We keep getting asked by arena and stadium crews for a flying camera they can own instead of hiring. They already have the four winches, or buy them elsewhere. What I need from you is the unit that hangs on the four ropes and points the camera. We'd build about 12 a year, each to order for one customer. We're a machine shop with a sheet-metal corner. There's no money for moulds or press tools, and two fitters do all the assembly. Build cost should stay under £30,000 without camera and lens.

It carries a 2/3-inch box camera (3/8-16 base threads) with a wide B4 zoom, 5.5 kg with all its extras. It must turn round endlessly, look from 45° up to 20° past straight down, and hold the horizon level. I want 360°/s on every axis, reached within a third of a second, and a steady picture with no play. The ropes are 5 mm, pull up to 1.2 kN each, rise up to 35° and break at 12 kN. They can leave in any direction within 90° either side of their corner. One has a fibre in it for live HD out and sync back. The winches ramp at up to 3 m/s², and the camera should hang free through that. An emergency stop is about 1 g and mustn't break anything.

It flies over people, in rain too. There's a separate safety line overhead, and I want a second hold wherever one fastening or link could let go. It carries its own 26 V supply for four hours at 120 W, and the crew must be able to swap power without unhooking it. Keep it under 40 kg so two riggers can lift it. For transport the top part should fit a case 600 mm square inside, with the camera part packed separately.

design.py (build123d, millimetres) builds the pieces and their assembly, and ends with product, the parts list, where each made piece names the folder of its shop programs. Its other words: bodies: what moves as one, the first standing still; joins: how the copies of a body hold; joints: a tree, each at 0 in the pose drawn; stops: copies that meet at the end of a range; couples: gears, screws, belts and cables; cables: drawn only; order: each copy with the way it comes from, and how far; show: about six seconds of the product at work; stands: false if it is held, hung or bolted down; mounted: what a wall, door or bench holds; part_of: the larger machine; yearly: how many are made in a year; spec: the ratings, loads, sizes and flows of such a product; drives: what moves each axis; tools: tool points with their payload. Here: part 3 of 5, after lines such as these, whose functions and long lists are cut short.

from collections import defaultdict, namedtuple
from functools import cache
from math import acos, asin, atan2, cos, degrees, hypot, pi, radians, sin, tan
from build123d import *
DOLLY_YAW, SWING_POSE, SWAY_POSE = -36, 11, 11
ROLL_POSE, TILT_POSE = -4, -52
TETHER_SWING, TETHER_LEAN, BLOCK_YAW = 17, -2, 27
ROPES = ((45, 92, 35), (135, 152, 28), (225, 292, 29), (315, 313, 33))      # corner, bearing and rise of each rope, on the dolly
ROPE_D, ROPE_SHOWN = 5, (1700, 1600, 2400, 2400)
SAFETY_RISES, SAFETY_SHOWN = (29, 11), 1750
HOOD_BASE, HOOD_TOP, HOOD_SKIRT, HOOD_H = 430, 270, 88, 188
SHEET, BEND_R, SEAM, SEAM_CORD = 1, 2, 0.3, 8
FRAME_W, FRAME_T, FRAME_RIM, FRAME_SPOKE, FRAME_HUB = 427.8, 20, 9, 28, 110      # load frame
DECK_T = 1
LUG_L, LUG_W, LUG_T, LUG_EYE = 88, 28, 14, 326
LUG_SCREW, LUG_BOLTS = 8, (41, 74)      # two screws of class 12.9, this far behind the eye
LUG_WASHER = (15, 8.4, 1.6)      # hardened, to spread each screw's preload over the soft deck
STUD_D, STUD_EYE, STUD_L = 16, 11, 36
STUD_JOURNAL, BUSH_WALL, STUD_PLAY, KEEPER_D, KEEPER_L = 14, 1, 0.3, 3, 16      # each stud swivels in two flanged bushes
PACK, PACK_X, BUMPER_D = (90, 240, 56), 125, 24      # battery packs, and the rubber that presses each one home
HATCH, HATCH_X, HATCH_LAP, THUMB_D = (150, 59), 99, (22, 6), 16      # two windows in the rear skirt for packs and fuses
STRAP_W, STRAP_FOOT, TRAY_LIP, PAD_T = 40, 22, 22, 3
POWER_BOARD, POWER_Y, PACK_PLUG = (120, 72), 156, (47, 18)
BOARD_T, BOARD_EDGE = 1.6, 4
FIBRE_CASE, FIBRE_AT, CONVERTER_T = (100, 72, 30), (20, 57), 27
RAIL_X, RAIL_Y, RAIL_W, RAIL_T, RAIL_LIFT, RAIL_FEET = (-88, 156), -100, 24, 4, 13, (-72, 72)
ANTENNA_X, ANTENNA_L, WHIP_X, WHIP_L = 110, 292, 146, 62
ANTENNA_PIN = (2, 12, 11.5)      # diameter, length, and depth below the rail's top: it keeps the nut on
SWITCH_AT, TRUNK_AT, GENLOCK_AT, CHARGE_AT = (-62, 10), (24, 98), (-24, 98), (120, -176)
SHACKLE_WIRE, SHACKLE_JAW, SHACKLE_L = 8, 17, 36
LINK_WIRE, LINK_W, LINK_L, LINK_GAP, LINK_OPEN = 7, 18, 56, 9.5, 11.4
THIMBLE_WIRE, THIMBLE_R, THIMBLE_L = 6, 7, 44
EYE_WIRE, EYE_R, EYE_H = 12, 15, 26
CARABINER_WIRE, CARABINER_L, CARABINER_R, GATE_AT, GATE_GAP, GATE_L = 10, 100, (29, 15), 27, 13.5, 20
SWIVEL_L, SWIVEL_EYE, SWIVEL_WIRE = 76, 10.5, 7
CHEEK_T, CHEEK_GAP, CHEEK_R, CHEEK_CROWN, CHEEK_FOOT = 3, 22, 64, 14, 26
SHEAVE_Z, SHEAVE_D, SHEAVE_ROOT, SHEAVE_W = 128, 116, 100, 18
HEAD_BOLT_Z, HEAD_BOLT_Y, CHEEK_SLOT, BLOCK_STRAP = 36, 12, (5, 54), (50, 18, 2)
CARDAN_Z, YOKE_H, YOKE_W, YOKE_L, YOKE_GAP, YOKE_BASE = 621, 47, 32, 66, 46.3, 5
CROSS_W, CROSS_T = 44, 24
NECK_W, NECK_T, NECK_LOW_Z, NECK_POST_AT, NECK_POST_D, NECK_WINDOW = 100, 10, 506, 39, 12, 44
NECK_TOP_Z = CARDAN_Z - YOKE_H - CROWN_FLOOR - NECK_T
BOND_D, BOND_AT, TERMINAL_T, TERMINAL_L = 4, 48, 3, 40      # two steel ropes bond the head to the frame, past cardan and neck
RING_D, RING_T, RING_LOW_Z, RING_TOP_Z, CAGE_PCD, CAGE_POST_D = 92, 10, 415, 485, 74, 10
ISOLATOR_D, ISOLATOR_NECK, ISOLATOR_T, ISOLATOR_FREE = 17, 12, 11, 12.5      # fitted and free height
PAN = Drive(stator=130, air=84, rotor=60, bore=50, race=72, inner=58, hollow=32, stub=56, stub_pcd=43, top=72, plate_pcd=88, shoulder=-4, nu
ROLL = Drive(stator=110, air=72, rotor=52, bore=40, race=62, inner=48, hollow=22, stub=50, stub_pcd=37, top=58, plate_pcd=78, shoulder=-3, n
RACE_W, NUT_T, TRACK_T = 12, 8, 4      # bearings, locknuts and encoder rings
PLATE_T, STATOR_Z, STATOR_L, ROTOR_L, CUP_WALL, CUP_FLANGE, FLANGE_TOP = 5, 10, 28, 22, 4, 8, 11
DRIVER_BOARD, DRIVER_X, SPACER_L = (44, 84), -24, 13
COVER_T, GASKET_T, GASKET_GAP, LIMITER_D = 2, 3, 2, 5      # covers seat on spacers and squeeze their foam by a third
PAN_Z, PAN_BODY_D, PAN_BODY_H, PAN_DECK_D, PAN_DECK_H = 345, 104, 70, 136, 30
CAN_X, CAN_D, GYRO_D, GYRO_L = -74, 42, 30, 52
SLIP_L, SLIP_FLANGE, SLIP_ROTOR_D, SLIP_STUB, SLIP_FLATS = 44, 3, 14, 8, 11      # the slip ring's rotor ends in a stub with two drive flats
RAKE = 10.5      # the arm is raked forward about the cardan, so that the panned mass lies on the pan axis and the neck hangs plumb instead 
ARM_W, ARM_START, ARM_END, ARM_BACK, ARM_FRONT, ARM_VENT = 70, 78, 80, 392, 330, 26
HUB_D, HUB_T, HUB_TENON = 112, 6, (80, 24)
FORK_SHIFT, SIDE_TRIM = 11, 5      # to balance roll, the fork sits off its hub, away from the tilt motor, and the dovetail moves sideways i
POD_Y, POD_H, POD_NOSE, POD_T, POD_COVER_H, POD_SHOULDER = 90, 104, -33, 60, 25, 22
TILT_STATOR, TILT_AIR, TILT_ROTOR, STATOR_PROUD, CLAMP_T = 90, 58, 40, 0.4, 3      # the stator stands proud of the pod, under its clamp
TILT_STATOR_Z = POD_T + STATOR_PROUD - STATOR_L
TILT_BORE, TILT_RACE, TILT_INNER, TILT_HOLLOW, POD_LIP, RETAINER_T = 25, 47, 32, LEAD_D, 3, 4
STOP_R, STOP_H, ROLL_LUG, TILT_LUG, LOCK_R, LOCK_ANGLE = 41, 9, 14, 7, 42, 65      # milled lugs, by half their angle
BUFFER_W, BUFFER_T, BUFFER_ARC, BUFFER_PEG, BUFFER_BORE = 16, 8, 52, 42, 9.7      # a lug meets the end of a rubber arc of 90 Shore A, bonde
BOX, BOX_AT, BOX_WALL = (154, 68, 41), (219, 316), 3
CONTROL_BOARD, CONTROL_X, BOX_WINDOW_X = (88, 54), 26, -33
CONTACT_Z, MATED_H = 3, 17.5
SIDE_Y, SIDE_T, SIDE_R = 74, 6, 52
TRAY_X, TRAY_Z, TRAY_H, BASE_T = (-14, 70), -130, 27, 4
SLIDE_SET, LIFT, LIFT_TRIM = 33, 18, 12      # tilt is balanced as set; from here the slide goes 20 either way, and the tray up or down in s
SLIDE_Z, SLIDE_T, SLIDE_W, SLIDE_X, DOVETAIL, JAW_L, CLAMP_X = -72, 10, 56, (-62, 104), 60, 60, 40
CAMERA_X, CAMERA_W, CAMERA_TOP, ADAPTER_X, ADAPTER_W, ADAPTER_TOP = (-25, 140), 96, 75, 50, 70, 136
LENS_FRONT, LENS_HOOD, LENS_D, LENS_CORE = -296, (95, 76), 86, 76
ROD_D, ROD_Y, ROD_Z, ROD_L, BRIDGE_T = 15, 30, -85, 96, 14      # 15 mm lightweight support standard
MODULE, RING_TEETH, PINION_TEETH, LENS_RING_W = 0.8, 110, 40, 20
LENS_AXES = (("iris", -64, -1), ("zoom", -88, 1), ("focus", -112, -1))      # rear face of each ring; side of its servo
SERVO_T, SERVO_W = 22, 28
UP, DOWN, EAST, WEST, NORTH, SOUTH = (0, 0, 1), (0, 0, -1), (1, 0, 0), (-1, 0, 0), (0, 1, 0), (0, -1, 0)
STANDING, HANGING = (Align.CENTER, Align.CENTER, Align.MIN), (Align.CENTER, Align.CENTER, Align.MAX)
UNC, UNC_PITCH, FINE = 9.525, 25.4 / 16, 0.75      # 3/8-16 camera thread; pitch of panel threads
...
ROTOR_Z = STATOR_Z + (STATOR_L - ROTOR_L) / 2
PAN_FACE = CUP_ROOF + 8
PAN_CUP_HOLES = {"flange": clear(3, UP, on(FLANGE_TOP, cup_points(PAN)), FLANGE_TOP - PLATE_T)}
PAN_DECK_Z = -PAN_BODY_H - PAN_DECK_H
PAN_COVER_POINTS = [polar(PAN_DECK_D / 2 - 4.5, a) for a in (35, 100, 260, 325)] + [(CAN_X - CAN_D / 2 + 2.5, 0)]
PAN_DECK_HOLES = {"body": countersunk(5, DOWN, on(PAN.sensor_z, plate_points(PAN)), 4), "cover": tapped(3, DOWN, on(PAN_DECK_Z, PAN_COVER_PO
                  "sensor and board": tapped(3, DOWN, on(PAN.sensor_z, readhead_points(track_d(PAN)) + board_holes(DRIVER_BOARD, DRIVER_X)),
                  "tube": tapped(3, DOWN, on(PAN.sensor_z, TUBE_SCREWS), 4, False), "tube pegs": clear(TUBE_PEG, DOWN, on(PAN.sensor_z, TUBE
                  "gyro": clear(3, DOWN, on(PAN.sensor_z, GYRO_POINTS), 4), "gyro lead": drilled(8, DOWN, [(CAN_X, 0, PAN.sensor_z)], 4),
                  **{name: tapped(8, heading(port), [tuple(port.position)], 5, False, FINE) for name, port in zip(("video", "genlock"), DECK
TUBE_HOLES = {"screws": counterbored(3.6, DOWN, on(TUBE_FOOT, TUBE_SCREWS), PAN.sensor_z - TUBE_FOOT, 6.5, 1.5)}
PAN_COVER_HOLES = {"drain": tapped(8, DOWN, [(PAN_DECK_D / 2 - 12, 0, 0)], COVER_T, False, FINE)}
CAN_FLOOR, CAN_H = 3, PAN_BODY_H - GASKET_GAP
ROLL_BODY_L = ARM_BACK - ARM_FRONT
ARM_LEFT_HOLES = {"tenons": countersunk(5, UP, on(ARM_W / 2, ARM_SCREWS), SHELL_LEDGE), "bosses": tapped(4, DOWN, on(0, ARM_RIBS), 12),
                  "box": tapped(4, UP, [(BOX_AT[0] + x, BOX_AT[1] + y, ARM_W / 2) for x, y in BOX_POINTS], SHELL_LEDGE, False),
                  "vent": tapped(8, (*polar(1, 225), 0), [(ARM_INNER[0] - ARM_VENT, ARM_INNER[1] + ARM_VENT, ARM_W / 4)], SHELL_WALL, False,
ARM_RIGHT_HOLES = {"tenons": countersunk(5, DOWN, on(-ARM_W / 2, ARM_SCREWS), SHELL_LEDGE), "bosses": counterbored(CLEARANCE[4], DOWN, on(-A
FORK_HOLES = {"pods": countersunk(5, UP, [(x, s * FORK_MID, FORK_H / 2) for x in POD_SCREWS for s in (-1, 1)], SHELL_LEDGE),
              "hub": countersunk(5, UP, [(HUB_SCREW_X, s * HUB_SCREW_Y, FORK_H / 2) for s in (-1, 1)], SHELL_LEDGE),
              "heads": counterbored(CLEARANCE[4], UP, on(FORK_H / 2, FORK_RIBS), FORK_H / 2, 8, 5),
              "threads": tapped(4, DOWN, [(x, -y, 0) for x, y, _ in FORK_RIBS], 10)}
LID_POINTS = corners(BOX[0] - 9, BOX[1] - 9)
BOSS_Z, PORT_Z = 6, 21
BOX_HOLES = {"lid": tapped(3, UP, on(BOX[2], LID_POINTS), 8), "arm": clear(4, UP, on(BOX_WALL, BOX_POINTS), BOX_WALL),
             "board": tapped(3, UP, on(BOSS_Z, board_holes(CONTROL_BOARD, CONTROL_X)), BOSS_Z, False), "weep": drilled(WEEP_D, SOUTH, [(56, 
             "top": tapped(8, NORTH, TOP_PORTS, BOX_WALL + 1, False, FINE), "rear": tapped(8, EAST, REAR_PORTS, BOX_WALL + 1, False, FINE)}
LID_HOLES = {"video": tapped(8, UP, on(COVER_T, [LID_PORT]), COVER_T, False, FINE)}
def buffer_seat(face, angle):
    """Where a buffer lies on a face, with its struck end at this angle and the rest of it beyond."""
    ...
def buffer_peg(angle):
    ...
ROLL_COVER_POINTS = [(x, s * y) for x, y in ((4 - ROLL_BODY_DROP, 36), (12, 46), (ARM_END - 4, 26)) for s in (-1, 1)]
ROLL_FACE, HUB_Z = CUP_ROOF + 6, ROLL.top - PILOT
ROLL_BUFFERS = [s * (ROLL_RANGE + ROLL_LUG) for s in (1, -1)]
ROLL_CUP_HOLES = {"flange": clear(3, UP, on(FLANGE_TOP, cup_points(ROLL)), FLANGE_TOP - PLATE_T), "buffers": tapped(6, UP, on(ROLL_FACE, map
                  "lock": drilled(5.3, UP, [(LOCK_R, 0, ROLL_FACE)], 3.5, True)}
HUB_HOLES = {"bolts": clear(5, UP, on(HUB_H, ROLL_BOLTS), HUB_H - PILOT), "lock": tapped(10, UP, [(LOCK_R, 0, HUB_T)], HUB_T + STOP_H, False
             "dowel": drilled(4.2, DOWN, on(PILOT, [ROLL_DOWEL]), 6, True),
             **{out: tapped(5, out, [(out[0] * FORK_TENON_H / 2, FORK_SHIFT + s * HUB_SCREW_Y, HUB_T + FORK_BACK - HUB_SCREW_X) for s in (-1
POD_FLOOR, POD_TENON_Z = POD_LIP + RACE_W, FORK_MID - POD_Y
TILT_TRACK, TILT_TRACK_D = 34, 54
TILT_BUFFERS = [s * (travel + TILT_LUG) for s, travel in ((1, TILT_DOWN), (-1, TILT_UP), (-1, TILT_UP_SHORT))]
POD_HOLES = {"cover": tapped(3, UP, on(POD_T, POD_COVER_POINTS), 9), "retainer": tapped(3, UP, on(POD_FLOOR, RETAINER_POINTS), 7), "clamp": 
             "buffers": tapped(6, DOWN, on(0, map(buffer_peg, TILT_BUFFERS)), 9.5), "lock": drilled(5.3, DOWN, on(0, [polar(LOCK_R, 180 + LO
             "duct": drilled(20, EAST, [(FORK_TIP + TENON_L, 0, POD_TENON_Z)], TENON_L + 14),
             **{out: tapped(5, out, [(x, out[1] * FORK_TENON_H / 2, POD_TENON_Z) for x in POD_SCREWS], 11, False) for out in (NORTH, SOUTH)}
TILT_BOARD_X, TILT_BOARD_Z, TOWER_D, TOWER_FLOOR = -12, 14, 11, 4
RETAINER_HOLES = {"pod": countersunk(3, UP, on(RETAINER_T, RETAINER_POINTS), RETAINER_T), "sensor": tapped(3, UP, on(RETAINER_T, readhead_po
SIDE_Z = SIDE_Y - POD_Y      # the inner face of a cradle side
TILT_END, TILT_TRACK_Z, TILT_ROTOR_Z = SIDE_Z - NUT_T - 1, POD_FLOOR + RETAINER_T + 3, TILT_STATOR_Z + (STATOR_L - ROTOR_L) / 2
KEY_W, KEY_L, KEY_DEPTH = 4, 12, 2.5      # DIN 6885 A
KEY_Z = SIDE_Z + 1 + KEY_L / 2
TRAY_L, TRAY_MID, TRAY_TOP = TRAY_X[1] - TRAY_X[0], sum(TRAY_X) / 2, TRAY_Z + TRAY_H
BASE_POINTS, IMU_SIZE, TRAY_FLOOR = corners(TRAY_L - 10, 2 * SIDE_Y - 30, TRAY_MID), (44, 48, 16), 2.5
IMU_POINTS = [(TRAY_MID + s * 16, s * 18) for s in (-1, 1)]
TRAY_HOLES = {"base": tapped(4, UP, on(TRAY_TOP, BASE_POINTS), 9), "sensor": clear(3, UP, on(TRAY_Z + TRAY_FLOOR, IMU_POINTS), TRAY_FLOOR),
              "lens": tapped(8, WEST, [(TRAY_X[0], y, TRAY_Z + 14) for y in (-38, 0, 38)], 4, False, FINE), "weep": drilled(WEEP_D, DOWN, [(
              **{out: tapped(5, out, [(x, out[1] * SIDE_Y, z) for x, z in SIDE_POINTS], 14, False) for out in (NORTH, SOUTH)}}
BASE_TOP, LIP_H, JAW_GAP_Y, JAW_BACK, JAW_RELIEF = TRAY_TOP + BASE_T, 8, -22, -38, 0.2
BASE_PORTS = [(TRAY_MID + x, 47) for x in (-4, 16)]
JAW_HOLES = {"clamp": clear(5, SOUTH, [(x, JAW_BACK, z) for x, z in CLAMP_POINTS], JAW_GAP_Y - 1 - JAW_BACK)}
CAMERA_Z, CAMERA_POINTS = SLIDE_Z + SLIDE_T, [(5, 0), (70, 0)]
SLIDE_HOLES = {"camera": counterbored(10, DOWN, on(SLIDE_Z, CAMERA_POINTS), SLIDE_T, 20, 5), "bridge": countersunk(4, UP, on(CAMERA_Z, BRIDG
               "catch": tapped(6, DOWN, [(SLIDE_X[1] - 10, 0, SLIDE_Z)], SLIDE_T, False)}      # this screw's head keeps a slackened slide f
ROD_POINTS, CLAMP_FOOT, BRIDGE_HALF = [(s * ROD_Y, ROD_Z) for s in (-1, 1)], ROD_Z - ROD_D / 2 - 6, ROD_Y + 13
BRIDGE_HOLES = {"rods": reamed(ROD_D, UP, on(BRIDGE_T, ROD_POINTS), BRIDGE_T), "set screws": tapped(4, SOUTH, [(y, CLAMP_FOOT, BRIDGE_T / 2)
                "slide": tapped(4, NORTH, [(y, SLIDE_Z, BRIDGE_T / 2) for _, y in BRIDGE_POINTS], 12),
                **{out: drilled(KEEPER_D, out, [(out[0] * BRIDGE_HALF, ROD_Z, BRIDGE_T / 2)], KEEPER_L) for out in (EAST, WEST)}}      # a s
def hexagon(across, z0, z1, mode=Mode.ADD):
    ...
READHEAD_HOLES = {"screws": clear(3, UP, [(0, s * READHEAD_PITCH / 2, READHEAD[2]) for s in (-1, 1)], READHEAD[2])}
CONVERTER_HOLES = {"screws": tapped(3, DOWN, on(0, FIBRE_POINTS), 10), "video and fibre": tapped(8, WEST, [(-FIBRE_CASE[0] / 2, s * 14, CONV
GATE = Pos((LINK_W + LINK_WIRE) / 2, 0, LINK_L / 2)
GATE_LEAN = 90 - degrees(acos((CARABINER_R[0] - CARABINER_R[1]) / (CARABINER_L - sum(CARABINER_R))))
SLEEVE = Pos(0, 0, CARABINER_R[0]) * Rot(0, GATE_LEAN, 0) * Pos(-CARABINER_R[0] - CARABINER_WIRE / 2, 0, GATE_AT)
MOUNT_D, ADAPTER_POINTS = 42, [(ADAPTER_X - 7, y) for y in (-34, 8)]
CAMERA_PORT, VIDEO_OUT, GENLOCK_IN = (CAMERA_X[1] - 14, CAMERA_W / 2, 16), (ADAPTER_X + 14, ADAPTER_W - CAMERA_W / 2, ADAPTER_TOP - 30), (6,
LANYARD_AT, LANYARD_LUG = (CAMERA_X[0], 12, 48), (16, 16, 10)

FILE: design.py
CAMERA_HOLES = {"base": tapped(UNC, DOWN, on(CAMERA_Z, CAMERA_POINTS), 10, pitch=UNC_PITCH), "top": tapped(4, UP, on(CAMERA_TOP, ADAPTER_POINTS), 8),
                "lanyard": tapped(6, UP, [LANYARD_AT], LANYARD_LUG[2], False), "power": tapped(8, NORTH, [CAMERA_PORT], 6, pitch=FINE), "genlock": tapped(8, UP, [GENLOCK_IN], 6, pitch=FINE)}
ADAPTER_HOLES = {"foot": clear(4, UP, on(CAMERA_TOP + 3, ADAPTER_POINTS), 3), "video": tapped(8, NORTH, [VIDEO_OUT], 6, pitch=FINE)}


@cache
def make_camera():
    front, back = CAMERA_X
    with BuildPart() as camera:
        extrude(Plane.XZ * outline((front + 8, CAMERA_Z, 4), (back, CAMERA_Z, 4), (back, CAMERA_TOP, 4), (front + 8, CAMERA_TOP, 12)), CAMERA_W / 2, both=True)
        fillet([e for f in camera.faces().filter_by(Axis.Y) for e in f.edges()], 3)
        with Locations(Plane.YZ.offset(front)):
            Cylinder(35, 9, align=STANDING)
            Cylinder(MOUNT_D / 2, 7, align=STANDING, mode=Mode.SUBTRACT)
        with Locations(Plane.YZ.offset(front + 8) * Pos(-18, 52)):
            Cylinder(10, 16, align=HANGING)      # filter knob
        with Locations(Pos(*LANYARD_AT) * Pos(1, 0, 0)):
            Box(*LANYARD_LUG, align=HANGING)
        with Locations((11, 0, CAMERA_TOP)):
            Box(46, 30, 7, align=STANDING)      # accessory shoe
        with Locations([(86 + 8 * k, s * CAMERA_W / 2, -24) for k in range(5) for s in (-1, 1)]):
            Box(3, 3, 44, mode=Mode.SUBTRACT)      # vents
        drill(CAMERA_HOLES)
    return camera.part


@cache
def make_camera_adapter():
    with BuildPart() as adapter:
        extrude(Plane.XZ.offset((CAMERA_W - ADAPTER_W) / 2) * outline((ADAPTER_X, CAMERA_TOP), (CAMERA_X[1], CAMERA_TOP), (ADAPTER_X + 48, ADAPTER_TOP, 4), (ADAPTER_X, ADAPTER_TOP, 3)), ADAPTER_W / 2, both=True)
        with Locations((ADAPTER_X, (ADAPTER_W - CAMERA_W) / 2, CAMERA_TOP)):
            Box(28, ADAPTER_W - 12, 3, align=STANDING)
        drill(ADAPTER_HOLES)
    return adapter.part


@cache
def make_camera_screw():
    with BuildPart() as screw:
        revolve(profile((0, -12.7), (UNC, -12.7, 1), (UNC, 0), (18, 0), (18, 4, 0.8), (0, 4)), Axis.Z)
        hexagon(4.76, 0.5, 4, Mode.SUBTRACT)
    return screw.part


@cache
def make_lens():
    """z runs along the optical axis, toward the camera."""
    mount, rear, rings, hood = CAMERA_X[0], LENS_AXES[0][1] + 0.2, LENS_AXES[2][1] - LENS_RING_W - 0.2, LENS_FRONT + 30
    lands = [p for _, z, _ in LENS_AXES[1:] for p in ((LENS_CORE, z + 3.8), (82, z + 3.8), (82, z + 0.2), (LENS_CORE, z + 0.2))]
    with BuildPart() as lens:
        revolve(profile((0, mount + 6), (MOUNT_D, mount + 6), (MOUNT_D, mount), (62, mount), (62, mount - 8), (80, mount - 8, 2), (80, rear), (LENS_CORE, rear), *lands, (LENS_CORE, rings),
                        (LENS_D, rings, 1), (LENS_D, -166), (92, -166, 1), (92, -180, 1), (LENS_D, -180), (LENS_D, -185), (90, -185, 1), (90, -206, 1), (83, -206), (83, -232),
                        (78, -234), (78, hood), (0, hood)), Axis.Z)
        for z, size in ((hood + 6, (82, 80, 36)), (LENS_FRONT, (*LENS_HOOD, 27))):
            with BuildSketch(Plane.XY.offset(z)):
                RectangleRounded(*size)
        loft()
        for z, size in ((hood, (72, 70, 32)), (LENS_FRONT, (LENS_HOOD[0] - 6, LENS_HOOD[1] - 6, 24))):
            with BuildSketch(Plane.XY.offset(z)):
                RectangleRounded(*size)
        loft(mode=Mode.SUBTRACT)
        revolve(profile((0, hood + 1), (66, hood + 1), (56, hood - 3), (40, hood - 6), (20, hood - 8), (0, hood - 8.5)), Axis.Z)
        extrude(Plane.XY.offset(mount - 10) * belt((0, 0), 30, (-38, 4), 19), -24)      # housing of the range extender
    return lens.part


def gear(teeth):
    """Involute teeth of 20 degrees, with backlash; the first points along x."""
    pitch = MODULE * teeth / 2
    base, involute = pitch * cos(radians(20)), lambda r: degrees(tan(acos(min(base / r, 1))) - acos(min(base / r, 1)))
    half = lambda r: 90 / teeth - degrees(0.04 / pitch) + involute(pitch) - involute(r)
    flank_radii = (pitch - 1.25 * MODULE, pitch, pitch + MODULE)
    return outline(*[polar(r, 360 * k / teeth + s * half(r)) for k in range(teeth) for s in (-1, 1) for r in flank_radii[::-s]])


@cache
def make_lens_ring():
    with BuildPart() as ring:
        Cylinder(42, LENS_RING_W, align=HANGING)
        layer(gear(RING_TEETH), -7, 0)
        Cylinder(LENS_CORE / 2 + 0.05, 60, mode=Mode.SUBTRACT)
    return ring.part


@cache
def make_servo_pinion():
    with BuildPart() as pinion:
        layer(gear(PINION_TEETH), -6, -1)
        with Locations((0, 0, -1)):
            Cylinder(3, 16, align=HANGING)
    return pinion.part


MESH_ANGLE = 14 * 360 / RING_TEETH      # from straight down to each pinion
PINION_AT = polar(MODULE * (RING_TEETH + PINION_TEETH) / 2, MESH_ANGLE - 90)
SERVO_REACH, SERVO_LEAN = hypot(PINION_AT[0] - ROD_Y, PINION_AT[1] - ROD_Z), degrees(atan2(PINION_AT[0] - ROD_Y, PINION_AT[1] - ROD_Z))
SERVO_HOLES = {"lead": tapped(8, SOUTH, [(0, -17, -SERVO_T / 2)], 4.6, pitch=FINE)}


@cache
def make_lens_servo():
    half = SERVO_W / 2
    with BuildPart() as servo:
        layer(outline((-half, -17, 6), (half, -17, 6), (half, SERVO_REACH + half - 1, 13), (-half, SERVO_REACH + half - 1, 13)), -SERVO_T, 0)
        Cylinder(ROD_D / 2, SERVO_T, align=HANGING, mode=Mode.SUBTRACT)
        drill({"shaft": drilled(6.1, UP, [(0, SERVO_REACH, 0)], 10.1), **SERVO_HOLES})
    return servo.part


# ================================================================ where everything lies
FLIP, ALONG_X = Rot(180, 0, 0), Plane.YZ.location
BANK = Rot(ROLL_POSE, 0, 0) * Pos(0, FORK_SHIFT, 0)
AIM = BANK * Rot(0, TILT_POSE, 0)
HEAD = Pos(0, 0, -(Rot(0, RAKE, 0) * AIM * Pos(SLIDE_SET, 0, LIFT) * ALONG_X * make_lens()).bounding_box().min.Z) * Rot(0, RAKE, 0)      # where roll and tilt meet
PLUMB = HEAD * Pos(0, 0, CARDAN_Z) * Rot(0, -RAKE, 0) * Pos(0, 0, -CARDAN_Z)      # z is the pan axis
FORK, CRADLE = HEAD * BANK, HEAD * AIM
PAN_AT, ROLL_AT = PLUMB * Pos(0, 0, PAN_Z), HEAD * Plane((ARM_FRONT, 0, 0), x_dir=UP, z_dir=WEST).location
ROLLED = ROLL_AT * Rot(0, 0, -ROLL_POSE)
ARM = HEAD * Plane.XZ.location
BOX_SEAT = ARM * Pos(*BOX_AT, ARM_W / 2)
LEFT_POD, RIGHT_POD = (FORK * Plane((0, s * POD_Y, 0), x_dir=EAST, z_dir=(0, s, 0)).location for s in (-1, 1))
LEFT_SIDE, RIGHT_SIDE = (CRADLE * Plane((0, s * SIDE_Y, 0), x_dir=(-s, 0, 0), z_dir=(0, s, 0)).location for s in (-1, 1))
PLATFORM, PAYLOAD = CRADLE * Pos(0, 0, LIFT), CRADLE * Pos(SLIDE_SET, 0, LIFT)
OPTICS = PAYLOAD * ALONG_X
NECK = PLUMB * Rot(0, 0, DOLLY_YAW)
CROSS = NECK * Pos(0, 0, CARDAN_Z) * Rot(SWING_POSE, 0, 0)
DOLLY = CROSS * Rot(0, SWAY_POSE, 0) * Pos(0, 0, YOKE_H)

TETHER = DOLLY * Pos(0, 0, HOOD_H + EYE_H + 2) * Rot(-TETHER_SWING, 0, 0) * Pos(0, 0, EYE_R + EYE_WIRE / 2) * Rot(0, TETHER_LEAN, 0) * Pos(0, 0, -EYE_WIRE / 2)
SWIVEL = TETHER * Pos(0, 0, CARABINER_L)
BLOCK = SWIVEL * Rot(0, 0, BLOCK_YAW - 8) * Pos(0, 0, SWIVEL_L + SHACKLE_L)
CHEEKS = BLOCK * ALONG_X
SHEAVE = CHEEKS * Pos(0, SHEAVE_Z, 0)

# Every screw in metal that has no lock nut goes in with threadlocker, and the shackle pins are wired
# The halves of arm and fork close on a film of sealant, and the boards are conformally coated
places, bodies, joins, order = defaultdict(list), {"dolly": []}, [], []


def copy(piece, body, place):
    places[piece].append(place)
    bodies.setdefault(body, []).append(f"{piece}-{len(places[piece])}")
    return bodies[body][-1]


def bring(steps, copies, place, way=UP, travel=60):
    steps.append({"put": list(copies), "from": heading(place, way), "travel": travel})
    return copies


def put(steps, piece, body, place, way=UP, travel=60, **joined):
    """One copy, which comes from its own `way`; glue=other, press=other and so on name its joins."""
    name = bring(steps, [copy(piece, body, place)], place, way, travel)[0]
    joins.extend([name, other, how] for how, other in joined.items())
    return name


def fit(steps, piece, body, place, holes, lift=0, travel=None):
    """A screw, plug or pin in each of these holes, `lift` above its seat."""
    seats = [place * Plane(p, z_dir=holes.out).location * Pos(0, 0, lift - holes.sunk) for p in holes.points]
    return bring(steps, [copy(piece, body, seat) for seat in seats], seats[0], UP, travel or float(piece.rpartition("x")[2]) + 2)


def tuck(steps, piece, body, place, holes, rise, aside):
    """Screws that come in from the side, along aside(x, y), and only the last `rise` along their holes."""
    for x, y, z in holes.points:
        seat = place * Plane((x, y, z), z_dir=holes.out).location
        steps.append({"put": [copy(piece, body, seat)], "path": [heading(seat, (0, 0, rise)), heading(place, aside(x, y))]})


def hook(steps, copies, into, place, path, turn=None, gate=None):
    """Links the first copy into another. Backward: it turns by (centre, angle) about y, then follows the path, while the gate stands open."""
    steps.append({"put": copies, "path": [heading(place, move) for move in path]})
    if turn:
        steps[-1]["turn"] = {"at": moved(place, [turn[0]])[0], "axis": heading(place, NORTH), "angle": turn[1]}
    if gate:
        steps[-1]["aside"] = {gate[0]: heading(place, gate[1])}
    joins.append([copies[0], into, "linked"])


def unit(steps, name, built, place, way=UP, travel=100):
    steps.append({"group": name, "steps": built})
    bring(steps, ["@" + name], place, way, travel)


def bearing(steps, name, outer, inner, place, way=UP, travel=70):
    return bring(steps, [copy(f"{name} outer", outer, place), copy(f"{name} inner", inner, place)], place, way, travel)


def spots(out, points):
    return drilled(0, out, points, 0)


def nut_and_scale(steps, name, drive, turning, shaft_body):
    put(steps, f"{name} locknut", shaft_body, turning * Pos(0, 0, drive.nut_z) * FLIP)
    put(steps, f"{name} encoder ring", shaft_body, turning * Pos(0, 0, track_z(drive)), DOWN)
    fit(steps, "Flat screw M3x10", shaft_body, turning * Pos(0, 0, track_z(drive)), track_holes(drive))


def sensor_and_driver(steps, drive, place):
    """The encoder's readhead, and over it the driver board on four spacers."""
    floor, points = place * Pos(0, 0, drive.sensor_z) * FLIP, board_holes(DRIVER_BOARD, DRIVER_X)
    head = floor * Pos(readhead_x(track_d(drive)), 0, 0)
    put(steps, "Encoder readhead", "arm", head)
    fit(steps, "Button screw M3x12", "arm", head, READHEAD_HOLES["screws"])
    fit(steps, "Board spacer", "arm", floor, spots(UP, on(0, points)), travel=40)
    put(steps, "Driver board", "arm", floor * Pos(DRIVER_X, 0, SPACER_L))
    fit(steps, "Button screw M3x6", "arm", floor, spots(UP, on(SPACER_L + BOARD_T, points)))


def motor(steps, name, drive, place, turning, shaft_body, cup_holes, cup_face):
    """Plate, shaft with rotor, cup with stator, and seal, all from the motor's side."""
    put(steps, f"{name} plate", "arm", place)
    fit(steps, "Flat screw M5x16", "arm", place, plate_holes(drive)["body"])
    put(steps, "Lead grommet", "arm", place * Pos(drive.lead_x, 0, PLATE_T), press=f"{name} plate-1")
    rotor, stator = [], []
    shaft = put(rotor, f"{name} shaft", shaft_body, turning)
    put(rotor, f"{name} rotor", shaft_body, turning * Pos(0, 0, ROTOR_Z), DOWN, 130, glue=shaft)
    put(rotor, "Dowel", shaft_body, turning * Pos(*polar(drive.stub_pcd / 2, 90), drive.top - 7), press=shaft)
    unit(steps, f"{name} rotor", rotor, place, UP, 110)
    put(steps, f"{name} O ring", "arm", place * Pos(0, 0, PLATE_T + CORD_SEAT / 2), travel=80)
    cup = put(stator, f"{name} cup", "arm", place)
    put(stator, f"{name} stator", "arm", place * Pos(0, 0, STATOR_Z), DOWN, glue=cup)
    unit(steps, f"{name} stator", stator, place)
    fit(steps, "Cap screw M3x10", "arm", place, cup_holes["flange"])
    put(steps, f"{name} V ring", shaft_body, turning * Pos(0, 0, cup_face), press=shaft)


def close(steps, name, place, points, way):
    """Gasket and cover on the face that lies at `place` and looks along `way`."""
    s = way[2]
    put(steps, f"{name} gasket", "arm", place * Pos(0, 0, (s * GASKET_GAP - GASKET_T) / 2), way)
    fit(steps, "Cover spacer", "arm", place, spots(way, on(0, points)), travel=10)
    put(steps, f"{name} cover", "arm", place * Pos(0, 0, s * (GASKET_GAP + COVER_T / 2) - COVER_T / 2), way)
    fit(steps, "Button screw M3x10", "arm", place, spots(way, on(s * (GASKET_GAP + COVER_T), points)))


def buffers(steps, screw, body, face, way, angles):
    """Pegs and buffers on the face that lies at `face` and looks along `way`."""
    fit(steps, screw, body, face, spots(way, on(0, map(buffer_peg, angles))), travel=20)
    return bring(steps, [copy("Buffer", body, buffer_seat(face * Pos(0, 0, min(0, way[2]) * BUFFER_T), angle)) for angle in angles], face, way, 20)


def transport_pin(steps, body, seat):
    put(steps, "Washer M10", body, seat, travel=10)
    put(steps, "Transport pin", body, seat * Pos(0, 0, 2), travel=20)


def terminal(steps, body, seat):
    put(steps, "Eye terminal", body, seat, travel=10)
    put(steps, "Button screw M6x12", body, seat * Pos(0, 0, TERMINAL_T), travel=14)


def yoke(body, place):
    built = []
    fork = put(built, "Yoke", body, place)
    for out in (EAST, WEST):
        put(built, "Cardan bush", body, place * Plane(Vector(out) * YOKE_GAP / 2, z_dir=out).location, DOWN, 14, press=fork)
        put(built, "Damping washer", body, place * Plane(Vector(out) * YOKE_L / 2, z_dir=out).location, glue=fork)
    return built


def cardan_pins(steps, sides):
    for out in sides:
        put(steps, "Cardan pin", "cross", CROSS * Plane(Vector(out) * CROSS_W / 2, z_dir=out).location)
        reach = (GRUB_MOUTH[1] - PIN_THREAD[0] / 2 - 1.5 * cos(radians(GRUB_SLANT))) / sin(radians(GRUB_SLANT))
        fit(steps, "Padded set screw", "cross", CROSS, GRUB_HOLES[f"lock {round(degrees(atan2(out[1], out[0]))) % 360}"], GRUB_L - reach, 40)


# ---------------------------------------------------------------- pan drive
pan, deck = [], []
put(pan, "Pan body", "arm", PAN_AT)
bearing(pan, "Pan bearing", "arm", "neck", PAN_AT * Pos(0, 0, PAN.shoulder - RACE_W), DOWN, 80)
put(pan, "Outer spacer", "arm", PAN_AT * Pos(0, 0, PAN.nut_z + RACE_W), DOWN)
put(pan, "Inner spacer", "neck", PAN_AT * Pos(0, 0, PAN.nut_z + RACE_W), DOWN)
bearing(pan, "Pan bearing", "arm", "neck", PAN_AT * Pos(0, 0, PAN.nut_z), DOWN)
put(deck, "Pan deck", "arm", PAN_AT)
put(deck, "Gyro can", "arm", PAN_AT * Pos(CAN_X, 0, -PAN_BODY_H))
put(deck, "Pan gyro", "arm", PAN_AT * Pos(CAN_X, 0, CAN_FLOOR - PAN_BODY_H), travel=80)
put(deck, "Can gasket", "arm", PAN_AT * Pos(CAN_X, 0, -GASKET_GAP), glue="Gyro can-1")
fit(deck, "Button screw M3x12", "arm", PAN_AT, PAN_DECK_HOLES["gyro"])
for port in ("video", "genlock"):
    fit(deck, "Plug", "arm", PAN_AT, PAN_DECK_HOLES[port], travel=10)
unit(pan, "pan deck", deck, PAN_AT, DOWN)
fit(pan, "Flat screw M5x16", "arm", PAN_AT, PAN_DECK_HOLES["body"])
motor(pan, "Pan", PAN, PAN_AT, NECK * Pos(0, 0, PAN_Z), "neck", PAN_CUP_HOLES, PAN_FACE)
nut_and_scale(pan, "Pan", PAN, NECK * Pos(0, 0, PAN_Z), "neck")
put(pan, "Torque tube", "arm", PAN_AT, DOWN, 140)
fit(pan, "Button screw M3x12", "arm", PAN_AT, TUBE_HOLES["screws"])
sensor_and_driver(pan, PAN, PAN_AT)

# ---------------------------------------------------------------- roll drive
roll = []
put(roll, "Roll body", "arm", ROLL_AT)
for k in range(2):
    bearing(roll, "Roll bearing", "arm", "fork", ROLL_AT * Pos(0, 0, ROLL.nut_z + k * RACE_W))
put(roll, "Shim", "arm", ROLL_AT * Pos(0, 0, ROLL.shoulder))
motor(roll, "Roll", ROLL, ROLL_AT, ROLLED, "fork", ROLL_CUP_HOLES, ROLL_FACE)
nut_and_scale(roll, "Roll", ROLL, ROLLED, "fork")
sensor_and_driver(roll, ROLL, ROLL_AT)
roll_buffers = buffers(roll, "Cap screw M6x6", "arm", ROLL_AT * Pos(0, 0, ROLL_FACE), UP, ROLL_BUFFERS)
joins += [[name, "Roll cup-1", "glue"] for name in roll_buffers]
HUB = ROLLED * Pos(0, 0, HUB_Z)
put(roll, "Fork hub", "fork", HUB)
fit(roll, "Cap screw M5x40", "fork", HUB, HUB_HOLES["bolts"])

# ---------------------------------------------------------------- cradle between its pods
tilt, left, right, spindle, lid = [], [], [], [], []
put(tilt, "Cradle tray", "cradle", PLATFORM)
put(tilt, "Inertial sensor", "cradle", PLATFORM * Pos(TRAY_MID, 0, TRAY_Z + TRAY_FLOOR))
fit(tilt, "Button screw M3x8", "cradle", PLATFORM, spots(DOWN, on(TRAY_Z, IMU_POINTS)))
fit(tilt, "Plug", "cradle", PLATFORM, TRAY_HOLES["lens"], travel=10)
put(tilt, "Dovetail base", "cradle", PLATFORM)
put(tilt, "Dovetail jaw", "cradle", PLATFORM, SOUTH)
fit(tilt, "Button screw M4x10", "cradle", PLATFORM, TRAY_HOLES["base"], BASE_T)
for port in BASE_PORTS:
    put(tilt, "Lead grommet", "cradle", PLATFORM * Pos(*port, BASE_TOP), press="Dovetail base-1")
fit(tilt, "Cap screw M5x25", "cradle", PLATFORM, JAW_HOLES["clamp"], travel=60)
for piece, side, out in (("Cradle left", LEFT_SIDE, SOUTH), ("Cradle right", RIGHT_SIDE, NORTH)):
    put(tilt, piece, "cradle", side)
    fit(tilt, "Washer M5", "cradle", PLATFORM, TRAY_HOLES[out], SIDE_T, 10)
    fit(tilt, "Cap screw M5x16", "cradle", PLATFORM, TRAY_HOLES[out], SIDE_T + 1)
transport_pin(tilt, "cradle", RIGHT_SIDE * Pos(polar(LOCK_R, LOCK_ANGLE)) * FLIP)

SPINDLE = LEFT_SIDE * Pos(0, 0, -SIDE_Z)
put(left, "Pod", "fork", LEFT_POD)
bearing(left, "Tilt bearing", "fork", "cradle", LEFT_POD * Pos(0, 0, POD_LIP))
put(left, "Bearing retainer", "fork", LEFT_POD * Pos(0, 0, POD_FLOOR))
fit(left, "Flat screw M3x10", "fork", LEFT_POD * Pos(0, 0, POD_FLOOR), RETAINER_HOLES["pod"])
TILT_READHEAD = LEFT_POD * Pos(readhead_x(TILT_TRACK_D), 0, POD_FLOOR + RETAINER_T)
put(left, "Encoder readhead", "fork", TILT_READHEAD)
fit(left, "Button screw M3x12", "fork", TILT_READHEAD, READHEAD_HOLES["screws"])
put(spindle, "Tilt shaft", "cradle", SPINDLE)
put(spindle, "Tilt rotor", "cradle", SPINDLE * Pos(0, 0, TILT_ROTOR_Z), DOWN, 90, glue="Tilt shaft-1")
put(spindle, "Encoder ring", "cradle", SPINDLE * Pos(0, 0, TILT_TRACK_Z), DOWN, glue="Tilt shaft-1")
unit(left, "tilt spindle", spindle, SPINDLE)
put(left, "Tilt stator", "fork", LEFT_POD * Pos(0, 0, TILT_STATOR_Z))      # after the readhead's gap is set
put(left, "Stator clamp", "fork", LEFT_POD * Pos(0, 0, POD_T + STATOR_PROUD))
fit(left, "Button screw M3x10", "fork", LEFT_POD, POD_HOLES["clamp"], STATOR_PROUD + CLAMP_T)
put(left, "Key", "cradle", SPINDLE * Plane((0, TILT_BORE / 2 - KEY_DEPTH, KEY_Z), x_dir=UP, z_dir=NORTH).location)
tilt_buffers = buffers(left, "Cap screw M6x8", "fork", LEFT_POD, DOWN, TILT_BUFFERS[:2])
joins += [[name, "Pod-1", "glue"] for name in tilt_buffers]
unit(tilt, "left pod", left, LEFT_POD)
put(tilt, "Tilt locknut", "cradle", LEFT_SIDE * FLIP, travel=20)

put(right, "Pod", "fork", RIGHT_POD)
bearing(right, "Tilt bearing", "fork", "cradle", RIGHT_POD * Pos(0, 0, POD_LIP))
put(right, "Tilt stub", "cradle", RIGHT_POD, travel=100)
unit(tilt, "right pod", right, RIGHT_POD)
put(tilt, "Tilt locknut", "cradle", RIGHT_SIDE * FLIP, travel=20)
put(tilt, "Lead grommet", "cradle", RIGHT_POD * Pos(0, 0, TILT_END) * FLIP, travel=20, press="Tilt stub-1")

# ---------------------------------------------------------------- camera, lens and servos on their slide
payload = []
put(payload, "Camera slide", "cradle", PAYLOAD)
BRIDGE = OPTICS * Pos(0, 0, SLIDE_X[0])
put(payload, "Rod bridge", "cradle", BRIDGE, SOUTH)
fit(payload, "Flat screw M4x20", "cradle", PAYLOAD, SLIDE_HOLES["bridge"])
rods = bring(payload, [copy("Rod", "cradle", BRIDGE * Pos(y, z, BRIDGE_T - ROD_L)) for y, z in ROD_POINTS], OPTICS, DOWN)
fit(payload, "Set screw M4x6", "cradle", BRIDGE, BRIDGE_HOLES["set screws"])
for out in (EAST, WEST):
    joins += [[name, "Rod bridge-1", "press"] for name in fit(payload, "Spring pin", "cradle", BRIDGE, BRIDGE_HOLES[out], -KEEPER_L, 20)]
put(payload, "Camera", "cradle", PAYLOAD)
fit(payload, "Camera screw", "cradle", PAYLOAD, SLIDE_HOLES["camera"], travel=25)
put(payload, "Camera adapter", "cradle", PAYLOAD)
fit(payload, "Button screw M4x10", "cradle", PAYLOAD, ADAPTER_HOLES["foot"])
for holes in (CAMERA_HOLES["genlock"], ADAPTER_HOLES["video"]):
    fit(payload, "Plug", "cradle", PAYLOAD, holes, travel=10)
LANYARD = PAYLOAD * Pos(*LANYARD_AT) * Rot(0, 0, 180)
terminal(payload, "cradle", LANYARD)
SERVOS = [OPTICS * Pos(s * ROD_Y, ROD_Z, z - 7) * Rot(0, 0, -s * SERVO_LEAN) for _, z, s in LENS_AXES]
PINIONS = [OPTICS * Pos(s * PINION_AT[0], PINION_AT[1], z) * Rot(0, 0, 90 + s * MESH_ANGLE + 180 / PINION_TEETH) for _, z, s in LENS_AXES]
for (axis, _, s), servo, pinion in zip(LENS_AXES, SERVOS, PINIONS):
    pair = bring(payload, [copy("Lens servo", "cradle", servo), copy("Servo pinion", f"{axis} pinion", pinion)], OPTICS, DOWN, 100)
    joins.append([pair[0], rods[s > 0], "clamp"])
    fit(payload, "Lens plug", "cradle", servo, SERVO_HOLES["lead"], travel=6)
bring(payload, [copy("Lens", "cradle", OPTICS)] + [copy("Lens ring", f"{axis} ring", OPTICS * Pos(0, 0, z) * Rot(0, 0, -90)) for axis, z, _ in LENS_AXES], OPTICS, DOWN, 150)

# ---------------------------------------------------------------- neck, arm and fork
head, cage, middle = [], [], []
head += pan
LOW_RING, TOP_RING, LOW_PLATE, TOP_PLATE = (NECK * Pos(0, 0, z) for z in (RING_LOW_Z, RING_TOP_Z, NECK_LOW_Z, NECK_TOP_Z))
put(cage, "Low ring", "neck", LOW_RING)
fit(cage, "Cage post", "neck", LOW_RING, spots(UP, on(RING_T, CAGE_POSTS)), travel=20)
fit(cage, "Flat screw M5x20", "neck", LOW_RING, LOW_RING_HOLES["posts"])
unit(head, "cage", cage, NECK)
fit(head, "Flat screw M5x20", "neck", LOW_RING, LOW_RING_HOLES["shaft"])
# the rotor's leads go down the torque tube first, and its flats then key into the tube's socket
bring(head, [copy("Slip ring", "neck", LOW_RING * Pos(0, 0, RING_T)), copy("Slip ring rotor", "arm", PLUMB * Pos(0, 0, RING_LOW_Z + RING_T))], NECK, UP, 130)
fit(head, "Cap screw M3x10", "neck", LOW_RING, LOW_RING_HOLES["slip ring"], SLIP_FLANGE)
put(head, "Top ring", "neck", TOP_RING)
fit(head, "Flat screw M5x20", "neck", TOP_RING, TOP_RING_HOLES["posts"])
SLEEVE_L = 2 * ISOLATOR_T + NECK_T
fit(head, "Isolator sleeve", "neck", TOP_RING, TOP_RING_HOLES["bolts"], travel=20)
put(middle, "Neck low plate", "neck", LOW_PLATE)
fit(middle, "Isolator", "neck", LOW_PLATE, NECK_LOW_HOLES["isolators"], travel=70)
fit(middle, "Isolator", "neck", LOW_PLATE, spots(DOWN, on(0, CAGE_POSTS[1::2])), travel=20)
unit(head, "neck", middle, NECK)
fit(head, "Isolator washer", "neck", TOP_RING, TOP_RING_HOLES["bolts"], SLEEVE_L, 60)
fit(head, "Cap screw M5x55", "neck", TOP_RING, TOP_RING_HOLES["bolts"], SLEEVE_L + 1.2)

put(head, "Arm right", "arm", ARM, DOWN)
unit(head, "roll drive", roll, ARM)
fit(head, "Flat screw M5x16", "arm", ARM, ARM_RIGHT_HOLES["tenons"])
put(head, "Arm left", "arm", ARM)
fit(head, "Flat screw M5x16", "arm", ARM, ARM_LEFT_HOLES["tenons"])
fit(head, "Cap screw M4x40", "arm", ARM, ARM_RIGHT_HOLES["bosses"])
put(head, "Controller box", "arm", BOX_SEAT)
fit(head, "Button screw M4x10", "arm", BOX_SEAT, BOX_HOLES["arm"])
put(head, "Window sleeve", "arm", BOX_SEAT * Pos(BOX_WINDOW_X, 0, BOX_WALL), press="Controller box-1")
put(head, "Controller board", "arm", BOX_SEAT * Pos(CONTROL_X, 0, BOSS_Z))
fit(head, "Button screw M3x6", "arm", BOX_SEAT, BOX_HOLES["board"], BOARD_T)
for half in (FORK * FLIP, FORK):
    put(head, "Fork half", "fork", half)
    fit(head, "Flat screw M5x16", "fork", half, FORK_HOLES["hub"])
transport_pin(head, "fork", HUB * Pos(LOCK_R, 0, HUB_T))
unit(head, "tilt drive", tilt, FORK, WEST)
for half in (FORK * FLIP, FORK):
    fit(head, "Cap screw M4x30", "fork", half, FORK_HOLES["heads"])
    fit(head, "Flat screw M5x16", "fork", half, FORK_HOLES["pods"])

# the leads are drawn through with their plugs on, and then the covers are shut
close(head, "Pan", PAN_AT * Pos(0, 0, PAN_DECK_Z), PAN_COVER_POINTS, DOWN)
for seat, holes in ((PAN_AT * Pos(0, 0, PAN_DECK_Z - GASKET_GAP - COVER_T), PAN_COVER_HOLES["drain"]), (ARM, ARM_LEFT_HOLES["vent"])):
    fit(head, "Vent plug", "arm", seat, holes, travel=10)
close(head, "Roll", ROLL_AT * Pos(0, 0, -ROLL_BODY_L), ROLL_COVER_POINTS, DOWN)
close(head, "Controller", BOX_SEAT * Pos(0, 0, BOX[2]), LID_POINTS, UP)
BOX_LID = BOX_SEAT * Pos(0, 0, BOX[2] + GASKET_GAP)
for seat, holes in ((BOX_SEAT, BOX_HOLES["top"]), (BOX_SEAT, BOX_HOLES["rear"]), (BOX_LID, LID_HOLES["video"])):
    fit(head, "Plug", "arm", seat, holes, travel=10)
POD_LID = Pos(0, 0, POD_T + GASKET_GAP)
TILT_BOARD = LEFT_POD * POD_LID * Pos(TILT_BOARD_X, 0, TILT_BOARD_Z) * Rot(0, 0, 90) * FLIP
for pod in (LEFT_POD, RIGHT_POD):
    put(head, "Pod gasket", "fork", pod * Pos(0, 0, POD_T + (GASKET_GAP - GASKET_T) / 2))
    fit(head, "Cover spacer", "fork", pod, POD_HOLES["cover"], travel=10)
put(lid, "Pod cover", "fork", LEFT_POD * POD_LID)
put(lid, "Driver board", "fork", TILT_BOARD)
fit(lid, "Tapping screw", "fork", TILT_BOARD, spots(UP, on(BOARD_T, board_holes(DRIVER_BOARD))), travel=25)
unit(head, "left pod cover", lid, LEFT_POD)
put(head, "Pod cover", "fork", RIGHT_POD * POD_LID)
for pod in (LEFT_POD, RIGHT_POD):
    fit(head, "Button screw M3x12", "fork", pod, POD_HOLES["cover"], GASKET_GAP + TOWER_FLOOR, 40)
unit(head, "payload", payload, CRADLE, WEST, 260)
fit(head, "Cap screw M6x8", "cradle", PAYLOAD, SLIDE_HOLES["catch"])
fit(head, "Plug", "cradle", PAYLOAD, CAMERA_HOLES["power"], travel=10)

# ---------------------------------------------------------------- dolly
floor, top, hood = [], [], []
put(order, "Frame", "dolly", DOLLY)
put(floor, "Deck", "dolly", DOLLY * Pos(0, 0, FRAME_T))
pressed = fit(floor, "Clinch nut", "dolly", DOLLY, spots(DOWN, on(FRAME_T, CLINCH_POINTS)), travel=10)
pressed += bring(floor, [copy("Standoff", "dolly", DOLLY * Pos(x, y, FRAME_T)) for x, y in board_holes(POWER_BOARD, 0, POWER_Y)], DOLLY, DOWN)
joins += [[name, "Deck-1", "press"] for name in pressed]
for piece, point in (("Trunk plug", TRUNK_AT), ("Coax plug", GENLOCK_AT), ("Charge socket", CHARGE_AT)):
    put(floor, piece, "dolly", DOLLY * Pos(*point, FRAME_T) * FLIP)
    put(floor, "Gland nut", "dolly", DOLLY * Pos(*point, DECK_Z))
unit(order, "deck", floor, DOLLY)
LUGS = [DOLLY * Rot(0, 0, corner) * Pos(LUG_EYE, 0, 0) for corner, _, _ in ROPES]
bring(order, [copy("Rope lug", "dolly", lug) for lug in LUGS], DOLLY, DOWN)
# The faces that the screws of lugs and upper yoke clamp are masked from paint
fit(order, "Lug washer", "dolly", DOLLY, FRAME_HOLES["lugs"], DECK_T, 10)
fit(order, f"Cap screw M{LUG_SCREW}x35", "dolly", DOLLY, FRAME_HOLES["lugs"], DECK_T + LUG_WASHER[2])
put(order, "King post", "dolly", DOLLY * Pos(0, 0, DECK_Z))
fit(order, "Cap screw M8x35", "dolly", DOLLY, FRAME_HOLES["post"])
put(order, "Cardan buffer", "dolly", DOLLY * FLIP, glue="Frame-1")
unit(order, "upper yoke", yoke("dolly", DOLLY * Plane((0, 0, -YOKE_H), x_dir=NORTH, z_dir=WEST).location), DOLLY, DOWN)
fit(order, "Washer M5", "dolly", DOLLY, FRAME_HOLES["yoke"], DECK_T, 10)

fit(order, "Cap screw M5x35", "dolly", DOLLY, FRAME_HOLES["yoke"], DECK_T + 1)
put(order, "Cross", "cross", CROSS, DOWN)
cardan_pins(order, (NORTH, SOUTH))
unit(order, "lower yoke", yoke("neck", NECK * Pos(0, 0, CARDAN_Z) * Plane.XZ.location), NECK, DOWN)
cardan_pins(order, (EAST, WEST))
put(top, "Neck top plate", "neck", TOP_PLATE)
fit(top, "Neck post", "neck", TOP_PLATE, spots(DOWN, on(0, NECK_POSTS)), travel=20)
fit(top, "Flat screw M5x20", "neck", TOP_PLATE, NECK_TOP_HOLES["posts"])
put(top, "Stop crown", "neck", TOP_PLATE * Pos(0, 0, NECK_T))
unit(order, "crown", top, NECK, DOWN)
fit(order, "Flat screw M5x25", "neck", TOP_PLATE, NECK_TOP_HOLES["yoke"])

# for transport the head comes off here, by four screws, its two bonds and three plugs; the cardan stays on the dolly
unit(order, "head", head, NECK, DOWN)
tuck(order, "Flat screw M5x20", "neck", LOW_PLATE, NECK_LOW_HOLES["posts"], 22, lambda x, y: (10 * x, 10 * y, 0))
BOND_ENDS = [(DOLLY * Plane((*point, 0), x_dir=NORTH, z_dir=DOWN).location, LOW_RING * seat) for point, seat in zip(BOND_POINTS, BOND_SEATS)]
for upper, lower in BOND_ENDS:
    terminal(order, "dolly", upper)
    terminal(order, "neck", lower)

POWER = DOLLY * Pos(0, POWER_Y, FRAME_T + STANDOFF_L)
put(order, "Power board", "dolly", POWER)
fit(order, "Button screw M3x6", "dolly", POWER, spots(UP, on(BOARD_T, board_holes(POWER_BOARD))))
BAYS = [DOLLY * Pos(s * PACK_X, 0, DECK_Z + SHEET) for s in (-1, 1)]
for k, bay in enumerate(BAYS, 1):
    put(order, "Battery tray", "dolly", bay * Pos(0, 0, -SHEET))
    strap = []
    put(strap, "Battery strap", "dolly", bay)
    put(strap, "Strap pad", "dolly", bay * Pos(0, 0, STRAP_H - PAD_T), DOWN, 100, glue=strap[0]["put"][0])
    unit(order, f"strap {k}", strap, bay)
    fit(order, "Button screw M4x6", "dolly", bay, spots(UP, on(SHEET, STRAP_SCREWS)))

put(hood, "Hood", "dolly", DOLLY)
joins += [[name, "Hood-1", "press"] for name in bring(hood, [copy("Hatch nut", "dolly", DOLLY * hatch * Pos(*p, -SHEET)) for hatch in HATCHES for p in HATCH_POINTS], DOLLY, SOUTH, 10)]
for a in range(0, 360, 90):
    put(hood, "Seam cord", "dolly", DOLLY * Rot(0, 0, a), DOWN, 180, glue="Hood-1")
put(hood, "Grommet", "dolly", DOLLY * SLOPE * Pos(0, GROMMET_Y, 0))
put(hood, "Radio modem", "dolly", DOLLY * SLOPE * Pos(0, MODEM_Y, 0))
fit(hood, "Button screw M3x6", "dolly", DOLLY * SLOPE, spots(DOWN, on(-SHEET, MODEM_POINTS)))
put(hood, "Radio pod", "dolly", DOLLY, heading(SLOPE))
fit(hood, "Tapping screw", "dolly", DOLLY * SLOPE, spots(DOWN, on(-SHEET, RADIO_POINTS)), travel=12)
put(hood, "Fibre case", "dolly", DOLLY * FIBRE_SEAT)
put(hood, "Fibre converter", "dolly", DOLLY * FIBRE_SEAT * Pos(0, 0, FIBRE_CASE[2]))
fit(hood, "Cap screw M3x40", "dolly", DOLLY * FIBRE_SEAT, spots(DOWN, on(-SHEET, FIBRE_POINTS)))
fit(hood, "Plug", "dolly", DOLLY * FIBRE_SEAT * Pos(0, 0, FIBRE_CASE[2]), CONVERTER_HOLES["video and fibre"], travel=10)
put(hood, "Stop switch", "dolly", DOLLY * Pos(*SWITCH_AT, HOOD_H))
put(hood, "Switch nut", "dolly", DOLLY * Pos(*SWITCH_AT, HOOD_H - SHEET) * FLIP)
RAIL, rail = DOLLY * Pos(0, RAIL_Y, HOOD_H + RAIL_LIFT), []
fit(hood, "Rail spacer", "dolly", DOLLY, HOOD_HOLES["rail"], travel=20)
put(rail, "Antenna rail", "dolly", RAIL)
for piece, x in (("Antenna", ANTENNA_X), ("Whip antenna", WHIP_X)):
    put(rail, piece, "dolly", RAIL * Pos(x, 0, RAIL_T))
    put(rail, f"{piece} nut", "dolly", RAIL * Pos(x, 0, 0) * FLIP)
    put(rail, "Antenna pin", "dolly", RAIL * Pos(x - ANTENNA_PIN[1] / 2, 0, RAIL_T - ANTENNA_PIN[2]) * ALONG_X, travel=20, press=f"{piece}-1")
unit(hood, "antennas", rail, RAIL)
fit(hood, "Cap screw M5x25", "dolly", DOLLY, HOOD_HOLES["rail"], RAIL_LIFT + RAIL_T)
fit(hood, "Lock nut M5", "dolly", DOLLY, spots(DOWN, on(HOOD_H - SHEET, HOOD_HOLES["rail"].points)), travel=15)
unit(order, "hood", hood, DOLLY, UP, 200)
for out in (EAST, WEST, NORTH, SOUTH):
    fit(order, "Button screw M4x10", "dolly", DOLLY, HOOD_HOLES[out])
bring(order, [copy("Battery pack", "dolly", bay) for bay in BAYS], DOLLY, NORTH, 360)
bring(order, [copy("Pack bumper", "dolly", DOLLY * Pos(*point, DECK_Z)) for point in PACK_STOPS], DOLLY, NORTH, HOOD_BASE / 2)
tuck(order, "Thumb screw", "dolly", DOLLY * Pos(0, 0, DECK_T), FRAME_HOLES["packs"], 16, lambda x, y: (0, HOOD_BASE / 2, 0))
for k, hatch in enumerate(HATCHES, 1):
    door, seat = [], DOLLY * hatch * Pos(0, 0, GASKET_GAP)
    put(door, "Hatch", "dolly", seat)
    put(door, "Hatch gasket", "dolly", seat * Pos(0, 0, -(GASKET_GAP + GASKET_T) / 2), DOWN, glue=f"Hatch-{k}")
    unit(order, f"hatch {k}", door, seat)
    fit(order, "Thumb screw", "dolly", seat, spots(UP, on(COVER_T, HATCH_POINTS)), travel=10)

# ---------------------------------------------------------------- rigging
PULLS, ANCHORS = [], [f"anchor {k + 1}" for k in range(len(ROPES))]
for k, (anchor, lug, (corner, course, rise)) in enumerate(zip(ANCHORS, LUGS, ROPES), 1):
    stud = lug * Pos(0, 0, BUSH_WALL) * Rot(0, 0, course - corner - 90)
    PULLS.append(pull := stud * Pos(0, 0, STUD_EYE) * Rot(rise - 90, 0, 0))
    for seat in (lug * FLIP, lug * Pos(0, 0, -LUG_T)):
        put(order, "Stud bush", "dolly", seat, DOWN, 20, press=f"Rope lug-{k}")
    put(order, "Rope stud", anchor, stud * FLIP, DOWN)
    put(order, "Washer M10", anchor, stud * FLIP * Pos(0, 0, STUD_SEAT))
    put(order, "Lock nut M10", anchor, stud * FLIP * Pos(0, 0, STUD_SEAT + 2))
    put(order, "Spring pin", anchor, stud * FLIP * Pos(-KEEPER_L / 2, 0, KEEPER_Z) * ALONG_X, travel=20, press=f"Rope stud-{k}")
    link_at, end = pull * Pos(0, 0, SHACKLE_L) * Rot(0, 0, 90), []
    link, nut = bring(end, [copy("Quick link", anchor, link_at), copy("Link nut", anchor, link_at * GATE)], link_at)
    hook(end, [copy("Shackle", anchor, pull)], link, link_at, [(0, 0, (LINK_L - SHACKLE_WIRE) / 2), (50, 0, 0)], gate=(nut, (0, 0, LINK_OPEN)))
    hook(end, [copy("Thimble", anchor, pull * Pos(0, 0, SHACKLE_L + LINK_L))], link, link_at, [(0, 0, (LINK_W - LINK_L) / 2), (50, 0, 0)], ((0, 0, LINK_L - LINK_W / 2), 90), (nut, (0, 0, -LINK_OPEN)))
    unit(order, f"rope end {corner}", end, pull)
    put(order, "Shackle pin", anchor, pull * ALONG_X, travel=40)

block, wheel = [], []
put(block, "Block cheek", "block", CHEEKS * Pos(0, 0, -CHEEK_GAP / 2 - CHEEK_T))
put(block, "Block head", "block", CHEEKS)
put(block, "Sheave axle", "block", SHEAVE)
put(wheel, "Sheave", "sheave", SHEAVE)
joins.append([bearing(wheel, "Sheave bearing", "sheave", "block", SHEAVE * Pos(0, 0, -SHEAVE_RACE_W / 2))[0], "Sheave-1", "press"])
put(wheel, "Circlip", "sheave", SHEAVE * Pos(0, 0, CLIP_GROOVE[1]), snap="Sheave-1")
unit(block, "sheave", wheel, SHEAVE)
put(block, "Axle spacer", "block", SHEAVE * Pos(0, 0, SHEAVE_RACE_W / 2))
put(block, "Block cheek", "block", CHEEKS * Pos(0, 0, CHEEK_GAP / 2))
CHEEK_FACE = CHEEK_GAP / 2 + CHEEK_T
for side in (CHEEKS, CHEEKS * Rot(0, 180, 0)):
    put(block, "Block strap", "block", side * Pos(0, 0, CHEEK_FACE))
for m, face, points in ((8, CHEEK_FACE, [(0, SHEAVE_Z)]), (5, CHEEK_FACE + BLOCK_STRAP[2], HEAD_BOLTS)):
    fit(block, f"Button screw M{m}x40", "block", CHEEKS, spots(DOWN, on(-face, points)))
    fit(block, f"Lock nut M{m}", "block", CHEEKS, spots(UP, on(face, points)), travel=20)
tether, along_gate, opened = [], Vector(heading(SLEEVE)), (GATE_GAP + GATE_L) / 2
bring(tether, [copy("Carabiner", "dolly", TETHER), copy("Carabiner gate", "dolly", TETHER * SLEEVE * Pos(0, 0, -GATE_L / 2))], TETHER)
hook(tether, [copy("Eye bolt", "dolly", DOLLY * Pos(0, 0, HOOD_H))], "Carabiner-1", TETHER, [along_gate * GATE_AT, heading(SLEEVE, (-80, 0, 0))], ((0, 0, CARABINER_R[0]), 90 + GATE_LEAN), ("Carabiner gate-1", along_gate * opened))
hook(tether, [copy("Swivel eye", "dolly", SWIVEL), copy("Swivel body", "block", BLOCK * Pos(0, 0, -SWIVEL_L - SHACKLE_L))], "Carabiner-1", TETHER,
     [along_gate * -GATE_AT, heading(SLEEVE, (-80, 0, 0))], ((0, 0, CARABINER_L - CARABINER_R[1]), GATE_LEAN - 90), ("Carabiner gate-1", along_gate * -opened))
hook(tether, [copy("Shackle", "block", BLOCK * FLIP)], "Swivel body-1", BLOCK, [(0, 0, SHACKLE_WIRE / 2 - SWIVEL_EYE), (-70, 0, 0)], ((0, 0, SHACKLE_JAW / 2 - SHACKLE_L), 90))
unit(order, "tether", tether, DOLLY)
unit(order, "block", block, BLOCK)
put(order, "Shackle pin", "block", BLOCK * FLIP * ALONG_X, travel=40)


# ================================================================ cables
def lead(d, colour, *runs, bend=None):
    """A cable along the corner points of runs (body, place, points), with every corner rounded."""
    marks = [(body, Vector(p)) for body, place, points in runs for p in moved(place, points)]
    legs = [b - a for (_, a), (_, b) in zip(marks, marks[1:])]
    wanted = [0, *((bend or 3.5 * d) * tan(radians(a.get_angle(b) / 2)) for a, b in zip(legs, legs[1:])), 0]
    share = [min(1, leg.length / (a + b + 1e-6)) for leg, a, b in zip(legs, wanted, wanted[1:])]
    through = [(*marks[0], legs[0].normalized())]
    for k, (body, corner) in enumerate(marks[1:-1], 1):
        cut, before, after = wanted[k] * min(share[k - 1], share[k]), legs[k - 1].normalized(), legs[k].normalized()
        through += [(body, corner - before * cut, before), (body, corner + after * cut, after)]
    through.append((*marks[-1], legs[-1].normalized()))
    kept = [a for a, b in zip(through, through[1:]) if (a[1] - b[1]).length > 1] + through[-1:]
    return {"d": d, "finish": f"{colour} plastic", "through": [[body, tuple(p), tuple(way)] for body, p, way in kept]}


def tied(body, place, start, end, share):
    """A straight run of cable, with a cable tie this share of the way along it."""
    run = Vector(end) - Vector(start)
    at = Vector(start) + run * share
    order.append({"put": [copy("Cable tie", body, place * Plane(at, z_dir=run).location)], "in_place": "tied"})
    return body, place, [start, tuple(at), end]


BLACK, BLUE, PALE, RED, YELLOW, GREEN, PINK = "#141414", "#3f78e0", "#d9d6c8", "#b03028", "#d8d040", "#58b890", "#d89080"
ROPE_START = SHACKLE_L + LINK_L + THIMBLE_L
SAG = (SHEAVE_ROOT + ROPE_D) / 2
APEX = Vector(polar(SAG / cos(radians(sum(SAFETY_RISES) / 2)), (SAFETY_RISES[0] - SAFETY_RISES[1]) / 2 - 90))
PACK_END, ON_POWER, OVER_PACKS = PACK[1] / 2, FRAME_T + STANDOFF_L + BOARD_T, DECK_Z + HATCH[1] + 10
ON_CONTROL, ON_DRIVER = BOSS_Z + BOARD_T, SPACER_L + BOARD_T + 2.5
ON_TILT, BEHIND_TILT = (POD_T + GASKET_GAP + TILT_BOARD_Z + z for z in (-BOARD_T - 2.5, 2.2))
VIDEO_IN, FIBRE_OUT = (DOLLY * FIBRE_SEAT * Pos(0, 0, FIBRE_CASE[2]) * Plane(p, z_dir=WEST).location for p in CONVERTER_HOLES["video and fibre"].points)
SLIP_TOP = RING_LOW_Z + RING_T + 12


def to_power(plug, high):
    """The end of a lead that comes down on a header of the power board."""
    return [(plug[0], POWER_Y + plug[1], z) for z in (high, ON_POWER + MATED_H, ON_POWER + CONTACT_Z)]


def from_controller(plug, lane, deep, high=BOX[2] - 2):
    """A lead's run from a plug of the controller, under the cover and down through the window into the arm."""
    x, y = CONTROL_X + plug[0], plug[1]
    return "arm", BOX_SEAT, [(x, y, ON_CONTROL + CONTACT_Z), (x, y, ON_CONTROL + MATED_H), (x, y, high), (*lane, high), (*lane, -deep)]
